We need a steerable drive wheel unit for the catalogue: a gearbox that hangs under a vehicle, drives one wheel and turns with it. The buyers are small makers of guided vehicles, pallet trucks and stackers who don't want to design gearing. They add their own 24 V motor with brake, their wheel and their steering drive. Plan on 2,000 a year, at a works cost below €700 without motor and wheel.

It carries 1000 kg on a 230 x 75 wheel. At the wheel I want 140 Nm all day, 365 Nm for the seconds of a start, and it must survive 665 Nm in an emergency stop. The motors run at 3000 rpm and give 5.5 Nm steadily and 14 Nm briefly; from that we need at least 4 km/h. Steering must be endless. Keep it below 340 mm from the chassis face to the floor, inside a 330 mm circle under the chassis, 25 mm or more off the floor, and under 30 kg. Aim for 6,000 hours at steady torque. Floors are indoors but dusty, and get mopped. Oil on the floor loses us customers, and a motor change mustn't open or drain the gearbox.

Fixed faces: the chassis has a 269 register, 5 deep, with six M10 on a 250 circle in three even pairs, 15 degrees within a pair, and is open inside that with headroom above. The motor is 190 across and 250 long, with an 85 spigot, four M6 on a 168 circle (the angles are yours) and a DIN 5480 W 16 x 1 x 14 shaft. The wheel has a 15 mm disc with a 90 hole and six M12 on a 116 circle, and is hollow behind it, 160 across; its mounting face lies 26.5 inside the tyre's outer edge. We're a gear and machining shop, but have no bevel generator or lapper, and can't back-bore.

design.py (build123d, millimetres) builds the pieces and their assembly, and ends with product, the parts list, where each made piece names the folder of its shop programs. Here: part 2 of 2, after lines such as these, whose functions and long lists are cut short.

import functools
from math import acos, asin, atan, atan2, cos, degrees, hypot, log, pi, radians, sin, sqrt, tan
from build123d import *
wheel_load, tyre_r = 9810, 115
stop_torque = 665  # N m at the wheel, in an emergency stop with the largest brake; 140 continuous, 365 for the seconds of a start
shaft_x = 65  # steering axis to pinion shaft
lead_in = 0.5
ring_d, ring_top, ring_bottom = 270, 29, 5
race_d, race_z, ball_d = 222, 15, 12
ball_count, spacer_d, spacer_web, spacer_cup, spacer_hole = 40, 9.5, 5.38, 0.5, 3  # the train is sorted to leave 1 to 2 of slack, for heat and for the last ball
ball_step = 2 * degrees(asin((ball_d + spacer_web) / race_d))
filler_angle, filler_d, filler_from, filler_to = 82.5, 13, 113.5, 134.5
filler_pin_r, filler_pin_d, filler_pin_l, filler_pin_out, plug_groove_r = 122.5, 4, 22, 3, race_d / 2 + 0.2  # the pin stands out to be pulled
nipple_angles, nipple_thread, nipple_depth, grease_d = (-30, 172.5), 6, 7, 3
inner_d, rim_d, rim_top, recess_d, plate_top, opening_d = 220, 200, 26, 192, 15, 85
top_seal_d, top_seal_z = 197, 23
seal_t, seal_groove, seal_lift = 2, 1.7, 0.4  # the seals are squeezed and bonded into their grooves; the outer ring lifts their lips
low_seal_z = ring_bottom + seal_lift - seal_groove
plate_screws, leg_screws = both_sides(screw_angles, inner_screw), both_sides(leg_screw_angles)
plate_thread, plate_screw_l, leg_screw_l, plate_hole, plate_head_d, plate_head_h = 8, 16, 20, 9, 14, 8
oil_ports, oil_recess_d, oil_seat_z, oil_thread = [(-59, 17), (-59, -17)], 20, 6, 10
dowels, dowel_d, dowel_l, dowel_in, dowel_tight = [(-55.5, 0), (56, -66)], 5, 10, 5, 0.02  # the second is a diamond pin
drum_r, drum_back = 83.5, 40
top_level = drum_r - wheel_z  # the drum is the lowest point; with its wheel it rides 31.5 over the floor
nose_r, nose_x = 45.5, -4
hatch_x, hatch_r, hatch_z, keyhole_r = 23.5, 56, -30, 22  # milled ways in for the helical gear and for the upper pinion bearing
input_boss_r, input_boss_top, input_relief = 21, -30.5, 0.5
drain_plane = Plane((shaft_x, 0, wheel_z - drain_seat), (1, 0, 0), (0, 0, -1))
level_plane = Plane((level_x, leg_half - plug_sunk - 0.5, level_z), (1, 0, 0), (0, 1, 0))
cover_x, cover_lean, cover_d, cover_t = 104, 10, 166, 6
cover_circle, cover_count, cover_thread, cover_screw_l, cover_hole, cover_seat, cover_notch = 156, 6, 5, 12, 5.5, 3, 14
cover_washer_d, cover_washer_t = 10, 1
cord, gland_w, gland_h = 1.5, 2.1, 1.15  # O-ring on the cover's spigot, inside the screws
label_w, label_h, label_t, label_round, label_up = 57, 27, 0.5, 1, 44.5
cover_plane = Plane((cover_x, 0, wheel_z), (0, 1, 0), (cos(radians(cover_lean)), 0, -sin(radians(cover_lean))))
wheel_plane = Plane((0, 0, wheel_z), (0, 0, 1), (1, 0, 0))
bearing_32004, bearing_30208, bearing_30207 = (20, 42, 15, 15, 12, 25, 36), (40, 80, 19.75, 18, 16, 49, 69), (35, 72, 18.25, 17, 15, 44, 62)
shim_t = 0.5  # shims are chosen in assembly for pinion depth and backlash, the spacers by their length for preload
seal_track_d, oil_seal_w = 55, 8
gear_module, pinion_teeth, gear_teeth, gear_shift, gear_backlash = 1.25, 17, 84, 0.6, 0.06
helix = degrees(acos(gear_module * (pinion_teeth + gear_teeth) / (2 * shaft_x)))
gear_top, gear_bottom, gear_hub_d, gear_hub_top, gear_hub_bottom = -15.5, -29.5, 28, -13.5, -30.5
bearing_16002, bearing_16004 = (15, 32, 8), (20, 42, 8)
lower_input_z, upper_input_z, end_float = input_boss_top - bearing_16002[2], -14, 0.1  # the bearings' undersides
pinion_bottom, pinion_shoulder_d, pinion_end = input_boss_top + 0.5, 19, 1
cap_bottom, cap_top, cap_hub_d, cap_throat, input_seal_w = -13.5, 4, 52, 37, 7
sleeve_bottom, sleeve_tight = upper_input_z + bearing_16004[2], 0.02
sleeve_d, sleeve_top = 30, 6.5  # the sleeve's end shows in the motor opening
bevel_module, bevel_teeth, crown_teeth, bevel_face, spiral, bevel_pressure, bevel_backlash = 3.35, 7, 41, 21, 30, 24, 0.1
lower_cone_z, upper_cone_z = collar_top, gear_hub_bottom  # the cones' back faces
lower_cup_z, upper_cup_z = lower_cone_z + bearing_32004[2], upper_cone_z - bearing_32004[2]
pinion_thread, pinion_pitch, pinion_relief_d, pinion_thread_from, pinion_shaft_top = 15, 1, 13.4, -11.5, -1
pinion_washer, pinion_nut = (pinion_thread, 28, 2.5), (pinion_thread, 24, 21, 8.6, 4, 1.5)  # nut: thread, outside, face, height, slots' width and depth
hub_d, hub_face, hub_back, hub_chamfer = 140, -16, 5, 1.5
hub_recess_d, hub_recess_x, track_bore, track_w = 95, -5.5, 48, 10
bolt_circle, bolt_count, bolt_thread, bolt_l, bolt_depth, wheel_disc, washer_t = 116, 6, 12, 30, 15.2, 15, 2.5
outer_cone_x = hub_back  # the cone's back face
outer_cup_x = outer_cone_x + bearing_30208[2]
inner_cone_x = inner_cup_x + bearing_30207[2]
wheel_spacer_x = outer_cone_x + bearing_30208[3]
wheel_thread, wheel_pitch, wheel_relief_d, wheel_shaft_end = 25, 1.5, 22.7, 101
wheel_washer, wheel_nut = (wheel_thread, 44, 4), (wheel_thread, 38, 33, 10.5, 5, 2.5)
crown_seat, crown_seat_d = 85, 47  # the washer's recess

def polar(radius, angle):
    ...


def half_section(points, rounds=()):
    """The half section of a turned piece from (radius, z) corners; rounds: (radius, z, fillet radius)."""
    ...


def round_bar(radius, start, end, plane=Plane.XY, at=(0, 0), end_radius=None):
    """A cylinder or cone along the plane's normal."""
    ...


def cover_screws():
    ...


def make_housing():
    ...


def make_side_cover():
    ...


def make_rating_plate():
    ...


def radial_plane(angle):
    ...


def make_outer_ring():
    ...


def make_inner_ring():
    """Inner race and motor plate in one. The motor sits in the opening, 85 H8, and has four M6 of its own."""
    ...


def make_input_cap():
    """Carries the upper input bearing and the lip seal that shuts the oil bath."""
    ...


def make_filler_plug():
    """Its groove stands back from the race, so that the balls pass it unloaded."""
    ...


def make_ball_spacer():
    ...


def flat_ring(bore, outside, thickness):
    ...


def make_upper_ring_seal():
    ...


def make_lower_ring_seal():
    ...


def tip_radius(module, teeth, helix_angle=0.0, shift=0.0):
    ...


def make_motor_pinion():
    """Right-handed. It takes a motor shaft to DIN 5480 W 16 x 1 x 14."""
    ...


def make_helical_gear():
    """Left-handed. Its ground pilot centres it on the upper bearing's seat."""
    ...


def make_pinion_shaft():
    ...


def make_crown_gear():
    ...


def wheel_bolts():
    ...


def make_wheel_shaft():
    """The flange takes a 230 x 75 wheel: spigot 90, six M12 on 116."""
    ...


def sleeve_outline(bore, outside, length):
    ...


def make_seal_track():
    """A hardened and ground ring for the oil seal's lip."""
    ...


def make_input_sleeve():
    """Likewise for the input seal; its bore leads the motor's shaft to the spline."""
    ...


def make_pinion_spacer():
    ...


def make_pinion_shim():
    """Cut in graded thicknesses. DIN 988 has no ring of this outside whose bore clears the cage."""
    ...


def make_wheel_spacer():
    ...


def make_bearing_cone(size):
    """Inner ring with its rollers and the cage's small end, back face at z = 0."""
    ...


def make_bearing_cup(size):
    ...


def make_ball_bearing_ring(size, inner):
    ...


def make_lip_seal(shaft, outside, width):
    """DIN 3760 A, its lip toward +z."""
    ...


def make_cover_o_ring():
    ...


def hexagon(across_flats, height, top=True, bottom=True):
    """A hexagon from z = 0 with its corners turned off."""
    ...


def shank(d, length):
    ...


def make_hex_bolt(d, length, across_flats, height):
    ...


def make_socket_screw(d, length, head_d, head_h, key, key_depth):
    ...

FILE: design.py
def make_breather():
    with BuildPart() as breather:
        add(hexagon(12, 3.5, bottom=False))
        Cylinder(7, 1, align=(Align.CENTER, Align.CENTER, Align.MIN))
        revolve(shank(oil_thread, 8))
        add(round_bar(2, -8, 2), mode=Mode.SUBTRACT)  # under a sintered disc
    return breather.part


def make_wheel_bolt():
    with BuildPart() as washer:
        add(Pos(0, 0, -washer_t) * flat_ring(bolt_thread - 1, 21, washer_t))
        with Locations((bolt_thread * 0.7, 0, -washer_t / 2)):
            Box(bolt_thread / 2, 1, 3 * washer_t, rotation=(20, 0, 0), mode=Mode.SUBTRACT)
    with BuildPart() as bolt:
        add(make_hex_bolt(bolt_thread, bolt_l, 19, 7.5))
        add(washer.part, rotation=(0, 0, -60))
    return bolt.part


def make_cover_screw():
    with BuildPart() as screw:
        add(make_hex_bolt(cover_thread, cover_screw_l, 8, 3.5))
        add(round_bar(cover_washer_d / 2, -cover_washer_t, 0))
    return screw.part


def make_lock_nut(thread, outside, face, height, slot_w, slot_depth):
    """GUK: a slotted nut with a polyamide ring in its collar."""
    body, collar = 0.7 * height, outside / 2 - slot_depth
    with BuildPart() as nut:
        revolve(half_section([(thread / 2, 0), (face / 2, 0), (outside / 2, 1), (outside / 2, body), (collar - 0.2, body), (collar - 0.2, height), (thread / 2, height)]))
        with PolarLocations(outside / 2, 4):
            Box(2 * slot_depth, slot_w, 2 * height, mode=Mode.SUBTRACT)
    return nut.part


def make_grease_nipple():
    """The thread points to -z, the head to +x."""
    elbow = 9
    with BuildPart() as nipple:
        add(hexagon(9, 3.5))
        revolve(shank(nipple_thread, 5))
        add(round_bar(4.2, 3.5, elbow))
        with Locations((0, 0, elbow)):
            Sphere(5.5, rotation=(0, 0, 180))
        head = half_section([(0, 0), (3.8, 0), (3.8, 7), (2.2, 9.5), (2.2, 10.5), (3.25, 12), (3.25, 13.5), (2, 15), (0.8, 15), (0.8, 14), (0, 14)])
        add(Plane((0, 0, elbow), (0, 1, 0), (1, 0, 0)) * Solid.revolve(head.face(), 360, Axis.Z))
    return nipple.part


def make_dowel(d, length):
    with BuildPart() as pin:
        Cylinder(d / 2, length, align=(Align.CENTER, Align.CENTER, Align.MIN))
        chamfer(pin.edges().filter_by(GeomType.CIRCLE), d / 10)
    return pin.part


def make_diamond_pin():
    """Its upper half is relieved on both sides along x, and locates along y only."""
    with BuildPart() as pin:
        add(make_dowel(dowel_d, dowel_l))
        with BuildSketch(Plane.XY.offset(dowel_l - dowel_in)):
            Circle(dowel_d)
            Polygon((0.4 * dowel_d, 0), (0, 0.7 * dowel_d), (-0.4 * dowel_d, 0), (0, -0.7 * dowel_d), align=None, mode=Mode.SUBTRACT)
        extrude(amount=dowel_in, mode=Mode.SUBTRACT)
    return pin.part


def make_spring_pin():
    """As it sits in its hole; it is 4.5 across when free."""
    with BuildPart() as pin:
        revolve(half_section(sleeve_outline(filler_pin_d - 1.6, filler_pin_d, filler_pin_l)), revolution_arc=345)
    return pin.part


def make_ball():
    with BuildPart() as ball:
        Sphere(ball_d / 2)
    return ball.part


if __name__ == "__main__":
    top = Pos(0, 0, top_level)
    upright, axle, lid = top * Pos(shaft_x, 0, 0), top * wheel_plane.location, top * cover_plane.location
    drain, level = top * drain_plane.location, top * level_plane.location
    over = Rot(180, 0, 0)
    # The motor pinion is turned so that its teeth meet the gear's gaps
    pinion_phase = 180 / pinion_teeth * (1 - gear_teeth % 2) - degrees((gear_bottom - pinion_bottom) * sin(radians(helix)) * 2 / (gear_module * pinion_teeth))
    # Balls and spacers in the order in which they are fed in; the last ball stays at the hole
    feed = [-ball_step * (ball_count - k / 2 - 0.5) - (180 - ball_step * ball_count / 2) * (k < 2 * ball_count - 1) for k in range(2 * ball_count)]
    in_race = [top * Rot(0, 0, filler_angle + angle) * Pos(race_d / 2 * (1 if k % 2 else cos(radians(ball_step / 2))), 0, race_z) * Rot(90, 0, 0) for k, angle in enumerate(feed)]
    dowel_line = degrees(atan2(dowels[1][1] - dowels[0][1], dowels[1][0] - dowels[0][0]))
    bolt_x = hub_face - wheel_disc - washer_t

    ball, ball_spacer, nipple = make_ball(), make_ball_spacer(), make_grease_nipple()
    plate_screw, leg_screw = (make_socket_screw(plate_thread, length, 13, 8, 6, 4.4) for length in (plate_screw_l, leg_screw_l))
    oil_plug, sealing_ring = make_socket_screw(oil_thread, 8, 14, 3, 5, 5), flat_ring(10.2, 13.5, 1)
    cover_screw, wheel_bolt = make_cover_screw(), make_wheel_bolt()
    pinion_cone, pinion_cup = make_bearing_cone(bearing_32004), make_bearing_cup(bearing_32004)

    assembly = Compound(children=[
        top * make_outer_ring(),  # Outer ring-1
        top * radial_plane(filler_angle).location * make_filler_plug(),  # Filler plug-1
        top * Pos(*polar(filler_pin_r, radians(filler_angle)), ring_bottom - filler_pin_out) * make_spring_pin(),  # Plug pin-1
        *[top * radial_plane(angle).location * Pos(0, 0, ring_d / 2) * Rot(0, 0, 90) * nipple for angle in nipple_angles],  # Grease nipple
        *[place * ball_spacer for place in in_race[::2]],  # Ball spacer
        *[place * ball for place in in_race[1::2]],  # Ball
        top * make_inner_ring(),  # Inner ring-1
        top * Pos(0, 0, top_seal_z + (seal_groove - seal_t) / 2) * make_upper_ring_seal(),  # Upper ring seal-1
        top * Pos(0, 0, low_seal_z + (seal_groove - seal_t) / 2) * make_lower_ring_seal(),  # Lower ring seal-1
        *[top * Pos(x, y, plate_top - plate_head_h) * plate_screw for x, y in plate_screws],  # Plate screw
        *[top * Pos(x, y, plate_top - plate_head_h) * leg_screw for x, y in leg_screws],  # Leg screw
        top * Pos(*dowels[0], dowel_in - dowel_l) * make_dowel(dowel_d, dowel_l),  # Dowel-1
        top * Pos(*dowels[1], dowel_in - dowel_l) * Rot(0, 0, dowel_line) * make_diamond_pin(),  # Diamond pin-1
        top * make_input_cap(),  # Input cap-1
        top * Pos(0, 0, cap_top - lead_in) * over * make_lip_seal(sleeve_d, bearing_16004[1], input_seal_w),  # Input seal-1
        *[top * Pos(x, y, oil_seat_z) * sealing_ring for x, y in oil_ports],  # Sealing ring
        drain * sealing_ring,  # Sealing ring-3
        level * sealing_ring,  # Sealing ring-4
        top * Pos(*oil_ports[1], oil_seat_z + 1) * oil_plug,  # Oil plug-1
        drain * Pos(0, 0, 1) * oil_plug,  # Oil plug-2
        level * Pos(0, 0, 1) * oil_plug,  # Oil plug-3
        top * Pos(*oil_ports[0], oil_seat_z + 1) * make_breather(),  # Breather-1
        top * make_housing(),  # Housing-1
        lid * make_side_cover(),  # Side cover-1
        lid * Pos(0, 0, -gland_h / 2) * make_cover_o_ring(),  # Cover O-ring-1
        *[lid * Pos(x, y, cover_seat + cover_washer_t) * cover_screw for x, y in cover_screws()],  # Cover screw
        lid * Pos(0, label_up, cover_t) * make_rating_plate(),  # Rating plate-1
        top * Rot(0, 0, pinion_phase) * make_motor_pinion(),  # Motor pinion-1
        top * Pos(0, 0, sleeve_bottom) * make_input_sleeve(),  # Input sleeve-1
        top * Pos(0, 0, lower_input_z) * make_ball_bearing_ring(bearing_16002, True),  # Pilot inner ring-1
        top * Pos(0, 0, lower_input_z) * make_ball_bearing_ring(bearing_16002, False),  # Pilot outer ring-1
        top * Pos(0, 0, upper_input_z) * make_ball_bearing_ring(bearing_16004, True),  # Upper input inner ring-1
        top * Pos(0, 0, upper_input_z) * make_ball_bearing_ring(bearing_16004, False),  # Upper input outer ring-1
        upright * make_helical_gear(),  # Helical gear-1
        upright * make_pinion_shaft(),  # Pinion shaft-1
        upright * Pos(0, 0, gear_hub_top) * flat_ring(*pinion_washer),  # Pinion washer-1
        upright * Pos(0, 0, gear_hub_top + pinion_washer[2]) * make_lock_nut(*pinion_nut),  # Pinion nut-1
        upright * Pos(0, 0, lower_cone_z) * pinion_cone,  # Pinion cone-1
        upright * Pos(0, 0, lower_cone_z) * pinion_cup,  # Pinion cup-1
        upright * Pos(0, 0, upper_cone_z) * over * pinion_cone,  # Pinion cone-2
        upright * Pos(0, 0, upper_cone_z) * over * pinion_cup,  # Pinion cup-2
        upright * Pos(0, 0, lower_cup_z) * make_pinion_spacer(),  # Pinion spacer-1
        upright * Pos(0, 0, lower_cup_z) * make_pinion_shim(),  # Pinion shim-1
        axle * make_wheel_shaft(),  # Wheel shaft-1
        axle * Pos(0, 0, hub_recess_x) * make_seal_track(),  # Seal track-1
        axle * Pos(0, 0, nose_x) * make_lip_seal(seal_track_d, bearing_30208[1], oil_seal_w),  # Oil seal-1
        axle * Pos(0, 0, outer_cone_x) * make_bearing_cone(bearing_30208),  # Outer wheel cone-1
        axle * Pos(0, 0, outer_cone_x) * make_bearing_cup(bearing_30208),  # Outer wheel cup-1
        axle * Pos(0, 0, wheel_spacer_x) * make_wheel_spacer(),  # Wheel spacer-1
        axle * Pos(0, 0, inner_cone_x) * flat_ring(35.1, 45, shim_t),  # Wheel shim-1
        axle * Pos(0, 0, inner_cone_x) * over * make_bearing_cone(bearing_30207),  # Inner wheel cone-1
        axle * Pos(0, 0, inner_cone_x) * over * make_bearing_cup(bearing_30207),  # Inner wheel cup-1
        axle * make_crown_gear(),  # Crown gear-1
        axle * Pos(0, 0, crown_seat) * flat_ring(*wheel_washer),  # Wheel shaft washer-1
        axle * Pos(0, 0, crown_seat + wheel_washer[2]) * make_lock_nut(*wheel_nut),  # Wheel shaft nut-1
        *[axle * Pos(x, y, bolt_x) * over * wheel_bolt for x, y in wheel_bolts()],  # Wheel bolt
    ])

    def copies(name, count):
        return [f"{name}-{k + 1}" for k in range(count)]

    def made(name, material, finish, **more):
        return {name: {"folder": name.lower().replace(" ", "_"), "material": material, "finish": finish, **more}}

    def thread(male, d, pitch, start, end):
        return {"male": male, "d": d, "pitch": pitch, "from": [0, 0, start], "to": [0, 0, end]}

    def bearing(inner, outer, name, grams, share=0.72):
        return {inner: {"bought": name, "finish": "steel", "material": "bearing steel 100Cr6", "grams": round(share * grams)},
                outer: {"bought": name, "finish": "steel", "material": "bearing steel 100Cr6", "grams": round((1 - share) * grams)}}

    def lock_nut(size, pitch):
        return {"bought": f"self-locking slotted nut GUK M{size[0]} x {pitch}", "material": "steel C45", "finish": "zinc steel", "threads": [thread(False, size[0], pitch, 0, size[3])]}

    def put(names, way, travel):
        return {"put": [names] if isinstance(names, str) else names, "from": list(way), "travel": travel}

    up, down, wheel_side, cover_side, far_side, outward = (0, 0, 1), (0, 0, -1), (-1, 0, 0), (1, 0, 0), (0, 1, 0), tuple(cover_plane.z_dir)
    at_hole = tuple(radial_plane(filler_angle).z_dir)
    # The shop has no bevel generator, lapper or gear hone: the bevel pair is ball milled, and all flanks are vibratory finished after hardening
    gear_steel = "case-hardening steel 16MnCr5"
    gear_aside = bearing_16002[1] / 2 + tip_radius(gear_module, gear_teeth, helix, -gear_shift) - shaft_x + 1
    skid = round(stop_torque / tyre_r * 1000, -2)
    ring_steel = "alloy steel 42CrMo4"  # the forgings are quenched and tempered to 28 HRC before they are turned
    fed = [name for pair in zip(copies("Ball spacer", ball_count), copies("Ball", ball_count)) for name in pair]

    product = {
        "name": "AGV drive wheel unit",
        "yearly": 2000,
        "part_of": "automated guided vehicle",
        "stands": False,
        "mounted": ["Outer ring-1"],
        "pieces": {
            **made("Housing", "ductile iron", "black paint"),  # EN-GJS-500-7: 70 MPa under the wheel load, 230 in a sideways skid, and it yields at 320
            **made("Side cover", "aluminium A356", "#4c4850 paint"),
            **made("Rating plate", "aluminium 1050-H14", "aluminium"),
            **made("Outer ring", ring_steel, "steel"),
            **made("Inner ring", ring_steel, "steel"),
            **made("Filler plug", "steel C45", "steel"),
            **made("Ball spacer", "acetal (POM)", "white plastic"),
            **made("Upper ring seal", "rubber NBR", "#d8dcd4 rubber"),
            **made("Lower ring seal", "rubber NBR", "black rubber"),
            **made("Motor pinion", gear_steel, "steel"),
            **made("Input sleeve", "bearing steel 100Cr6", "steel"),
            **made("Input cap", "steel C45", "blackened steel"),
            **made("Helical gear", gear_steel, "steel"),
            **made("Pinion shaft", gear_steel, "steel"),
            **made("Crown gear", gear_steel, "steel"),
            **made("Wheel shaft", ring_steel, "zinc steel"),
            **made("Seal track", "bearing steel 100Cr6", "steel"),
            **made("Pinion spacer", "steel C45", "steel"),
            **made("Pinion shim", "spring steel", "steel"),
            **made("Wheel spacer", "steel C45", "steel"),
            **bearing("Pinion cone", "Pinion cup", "tapered roller bearing 32004 X, 20 x 42 x 15", 98),
            **bearing("Outer wheel cone", "Outer wheel cup", "tapered roller bearing 30208, 40 x 80 x 19.75", 420),
            **bearing("Inner wheel cone", "Inner wheel cup", "tapered roller bearing 30207, 35 x 72 x 18.25", 330),
            **bearing("Pilot inner ring", "Pilot outer ring", "deep groove ball bearing 16002 C3, 15 x 32 x 8", 27, 0.4),
            **bearing("Upper input inner ring", "Upper input outer ring", "deep groove ball bearing 16004 C3, 20 x 42 x 8", 50, 0.4),
            "Ball": {"bought": "BALL 12"},
            "Oil seal": {"bought": "radial shaft seal DIN 3760 A 55 x 80 x 8 NBR", "material": "rubber NBR", "finish": "black rubber", "grams": 35},
            "Input seal": {"bought": "radial shaft seal DIN 3760 A 30 x 42 x 7 NBR", "material": "rubber NBR", "finish": "black rubber", "grams": 8},
            "Cover O-ring": {"bought": "ORING 143x1.5", "material": "rubber NBR"},
            "Wheel shim": {"bought": "shim ring DIN 988 35 x 45 x 0.5", "material": "spring steel", "finish": "steel"},
            "Pinion washer": {"bought": "ISO7089 M14"},
            "Pinion nut": lock_nut(pinion_nut, pinion_pitch),  # 60 N m; so tightened, the spacer leaves 0.02 to 0.03 of preload
            "Wheel shaft washer": {"bought": "ISO7089 M24"},
            "Wheel shaft nut": lock_nut(wheel_nut, wheel_pitch),
            "Plate screw": {"bought": "ISO4762 M8x16", "finish": "zinc steel"},
            "Leg screw": {"bought": "ISO4762 M8x20", "finish": "zinc steel"},  # class 10.9, 30 N m
            "Cover screw": {"bought": "hexagon screw with captive washer ISO 10644 M5 x 12, 8.8", "material": "bolt steel 23MnB4", "finish": "zinc steel",
                            "threads": [thread(True, cover_thread, 0.8, -cover_washer_t, -cover_screw_l)]},
            "Wheel bolt": {"bought": "hexagon bolt with captive spring washer DIN 6900-3 M12 x 30, 10.9", "material": "bolt steel 23MnB4", "finish": "zinc steel",
                           "threads": [thread(True, bolt_thread, 1.75, -washer_t, -bolt_l)]},
            "Dowel": {"bought": "ISO2338 5x10"},
            "Diamond pin": {"bought": "diamond locating pin 5 m6 x 10", "material": "bearing steel 100Cr6", "finish": "steel"},
            "Plug pin": {"bought": "slotted spring pin ISO 8752 4 x 22", "material": "spring steel", "finish": "blackened steel"},
            "Grease nipple": {"bought": "grease nipple DIN 71412 C M6, 90 degrees", "material": "free-cutting steel 11SMnPb30", "finish": "zinc steel", "threads": [thread(True, nipple_thread, 1, 0, -5)]},
            "Oil plug": {"bought": "screw plug DIN 908 M10 x 1", "material": "free-cutting steel 11SMnPb30", "finish": "zinc steel", "threads": [thread(True, oil_thread, 1, 0, -8)]},
            "Breather": {"bought": "sintered breather plug M10 x 1", "material": "brass C360", "finish": "nickel", "threads": [thread(True, oil_thread, 1, 0, -8)]},
            "Sealing ring": {"bought": "sealing ring DIN 7603 A 10 x 13.5 x 1", "material": "copper", "finish": "copper"},
        },
        "bodies": {
            "chassis ring": ["Outer ring-1"],  # balls and spacers stand with it here, though they roll round at half the steering angle
            "gearcase": ["Housing-1", "Inner ring-1", "Upper ring seal-1", "Lower ring seal-1", "Side cover-1", "Cover O-ring-1", "Rating plate-1", "Breather-1", "Oil seal-1", "Input cap-1", "Input seal-1",
                         "Pilot outer ring-1", "Upper input outer ring-1", "Outer wheel cup-1", "Inner wheel cup-1", "Dowel-1", "Diamond pin-1", "Pinion shim-1", *copies("Pinion cup", 2),
                         *copies("Plate screw", len(plate_screws)), *copies("Leg screw", len(leg_screws)), *copies("Cover screw", cover_count), *copies("Oil plug", 3), *copies("Sealing ring", 4)],
            "input": ["Motor pinion-1", "Input sleeve-1", "Pilot inner ring-1", "Upper input inner ring-1"],
            "upright shaft": ["Pinion shaft-1", "Helical gear-1", "Pinion washer-1", "Pinion nut-1", "Pinion spacer-1", *copies("Pinion cone", 2)],
            "hub": ["Wheel shaft-1", "Seal track-1", "Crown gear-1", "Wheel shaft washer-1", "Wheel shaft nut-1", "Wheel spacer-1", "Outer wheel cone-1", "Inner wheel cone-1", "Wheel shim-1",
                    *copies("Wheel bolt", bolt_count)],
        },
        "joins": [
            ["Plug pin-1", "Outer ring-1", "press"],
            ["Rating plate-1", "Side cover-1", "glue"],
            *[[name, "Inner ring-1", "glue"] for name in ("Upper ring seal-1", "Lower ring seal-1")],
            *[[name, "Motor pinion-1", "press"] for name in ("Pilot inner ring-1", "Upper input inner ring-1", "Input sleeve-1")],
            ["Input cap-1", "Inner ring-1", "press"],
            ["Input seal-1", "Input cap-1", "press"],
            *[[name, "Housing-1", "press"] for name in ("Outer wheel cup-1", "Inner wheel cup-1", "Oil seal-1", *copies("Pinion cup", 2))],
            *[[name, "Housing-1", "press"] for name in ("Dowel-1", "Diamond pin-1")],
            ["Pinion cone-1", "Pinion shaft-1", "press"],
            *[[name, "Wheel shaft-1", "press"] for name in ("Seal track-1", "Outer wheel cone-1", "Inner wheel cone-1")],
        ],
        # The unit is sold without motor, brake and steering drive, and has no cables or boards. The buyer's motor sits in the
        # register on its own four M6, with the gearcase left shut, and the vehicle sets and holds the steering
        "drives": [],
        "joints": [
            {"name": "steering", "type": "hinge", "on": "chassis ring", "moves": "gearcase", "at": [0, 0, top_level + race_z], "axis": up},
            {"name": "motor input", "type": "hinge", "on": "gearcase", "moves": "input", "at": [0, 0, top_level + input_boss_top], "axis": up},
            {"name": "pinion shaft", "type": "hinge", "on": "gearcase", "moves": "upright shaft", "at": [shaft_x, 0, top_level + upper_cup_z], "axis": up},
            {"name": "wheel", "type": "hinge", "on": "gearcase", "moves": "hub", "at": [outer_cup_x, 0, drum_r], "axis": cover_side},
        ],
        "couples": [
            {"follows": "pinion shaft", "drive": "motor input", "ratio": -pinion_teeth / gear_teeth, "between": ["Helical gear-1", "Motor pinion-1"]},
            {"follows": "wheel", "drive": "pinion shaft", "ratio": -bevel_teeth / crown_teeth, "between": ["Crown gear-1", "Pinion shaft-1"]},
        ],
        "order": [
            {"put": ["Housing-1"]},
            *[{"put": [name], "path": [[0, 0, -28], [90, 0, 0]]} for name in ("Pinion shim-1", "Pinion cup-1")],
            put(["Pinion cup-2", "Pinion cone-2"], up, 50),
            {"put": ["Helical gear-1"], "path": [[0, 0, 0.5], [hatch_x - shaft_x, 0, 0], [0, 0, 35]]},
            {"group": "input set", "steps": [{"put": ["Motor pinion-1"]}, put(["Pilot outer ring-1", "Pilot inner ring-1"], down, 15), put(["Upper input outer ring-1", "Upper input inner ring-1"], up, 20),
                                             put("Input sleeve-1", up, 15)]},
            {**put("@input set", up, 45), "aside": {"Helical gear-1": [gear_aside, 0, 0]}},
            {"group": "pinion set", "steps": [{"put": ["Pinion shaft-1"]}, put("Pinion cone-1", up, 95), put("Pinion spacer-1", up, 80)]},
            {"put": ["@pinion set"], "path": [[0, 0, -32], [2, 0, 0], [0, 0, -65], [90, 0, 0]]},
            put("Pinion washer-1", up, 20),
            put("Pinion nut-1", up, 20),
            put(["Outer wheel cup-1", "Outer wheel cone-1"], wheel_side, 35),
            put("Oil seal-1", wheel_side, 15),
            {"group": "hub set", "steps": [{"put": ["Wheel shaft-1"]}, put("Seal track-1", cover_side, 110)]},
            put("@hub set", wheel_side, 110),
            put("Wheel spacer-1", cover_side, 100),
            put(["Inner wheel cup-1", "Inner wheel cone-1"], cover_side, 100),
            put("Wheel shim-1", cover_side, 80),
            put("Crown gear-1", cover_side, 80),
            put("Wheel shaft washer-1", cover_side, 40),
            put("Wheel shaft nut-1", cover_side, 40),
            put("Cover O-ring-1", outward, 30),
            put("Side cover-1", outward, 30),
            put(copies("Cover screw", cover_count), outward, 20),
            put("Rating plate-1", outward, 10),
            put("Sealing ring-3", down, 10),
            put("Oil plug-2", down, 15),
            put(["Dowel-1", "Diamond pin-1"], up, 15),
            {"group": "slewing ring", "steps": [
                {"put": ["Inner ring-1"]},
                put("Input cap-1", down, 15),
                put("Outer ring-1", up, 30),
                *[{**put(name, at_hole, 35), **({"turn": {"at": [0, 0, 0], "axis": up, "angle": -angle}} if angle else {})} for name, angle in zip(fed, feed)],
                put("Filler plug-1", at_hole, 30),
                put("Plug pin-1", down, 25),
                put("Upper ring seal-1", up, 15),
                put("Lower ring seal-1", down, 15),
                *[put(name, tuple(radial_plane(angle).z_dir), 10) for name, angle in zip(copies("Grease nipple", 2), nipple_angles)],
            ]},
            put("@slewing ring", up, 30),  # on liquid flange sealant, the leg's screws with sealing thread locker
            put(copies("Plate screw", len(plate_screws)) + copies("Leg screw", len(leg_screws)), up, 45),
            put("Input seal-1", up, 30),
            put(copies("Sealing ring", 2), up, 25),
            put(["Oil plug-1", "Breather-1"], up, 35),
            put("Sealing ring-4", far_side, 10),
            put("Oil plug-3", far_side, 15),
            put(copies("Wheel bolt", bolt_count), wheel_side, 35),  # they stand off by the wheel's disc, and are tightened when the wheel goes on
        ],
        "carries": [{"on": ["Wheel shaft-1"], "newtons": wheel_load, "way": up}],
        "show": [
            {"move": {"motor input": 5200}, "seconds": 1.5, "steady": True},
            {"move": {"motor input": 10400, "steering": 90}, "seconds": 1.5},
            {"move": {"motor input": 5200, "steering": -90}, "seconds": 2},
            {"move": {"motor input": 0, "steering": 0}, "seconds": 1.5},
        ],
        "spec": {
            "grams": 26000,
            "loads": [{"joint": "wheel", "newton_metres": stop_torque}, *[{"on": "Wheel shaft-1", "newtons": skid, "way": way, "at": [hub_face, 0, drum_r]} for way in (far_side, wheel_side)]],
            "mates": [["Outer ring-1", "PCD 250"], ["Wheel shaft-1", "PCD 116"]],
        },
    }
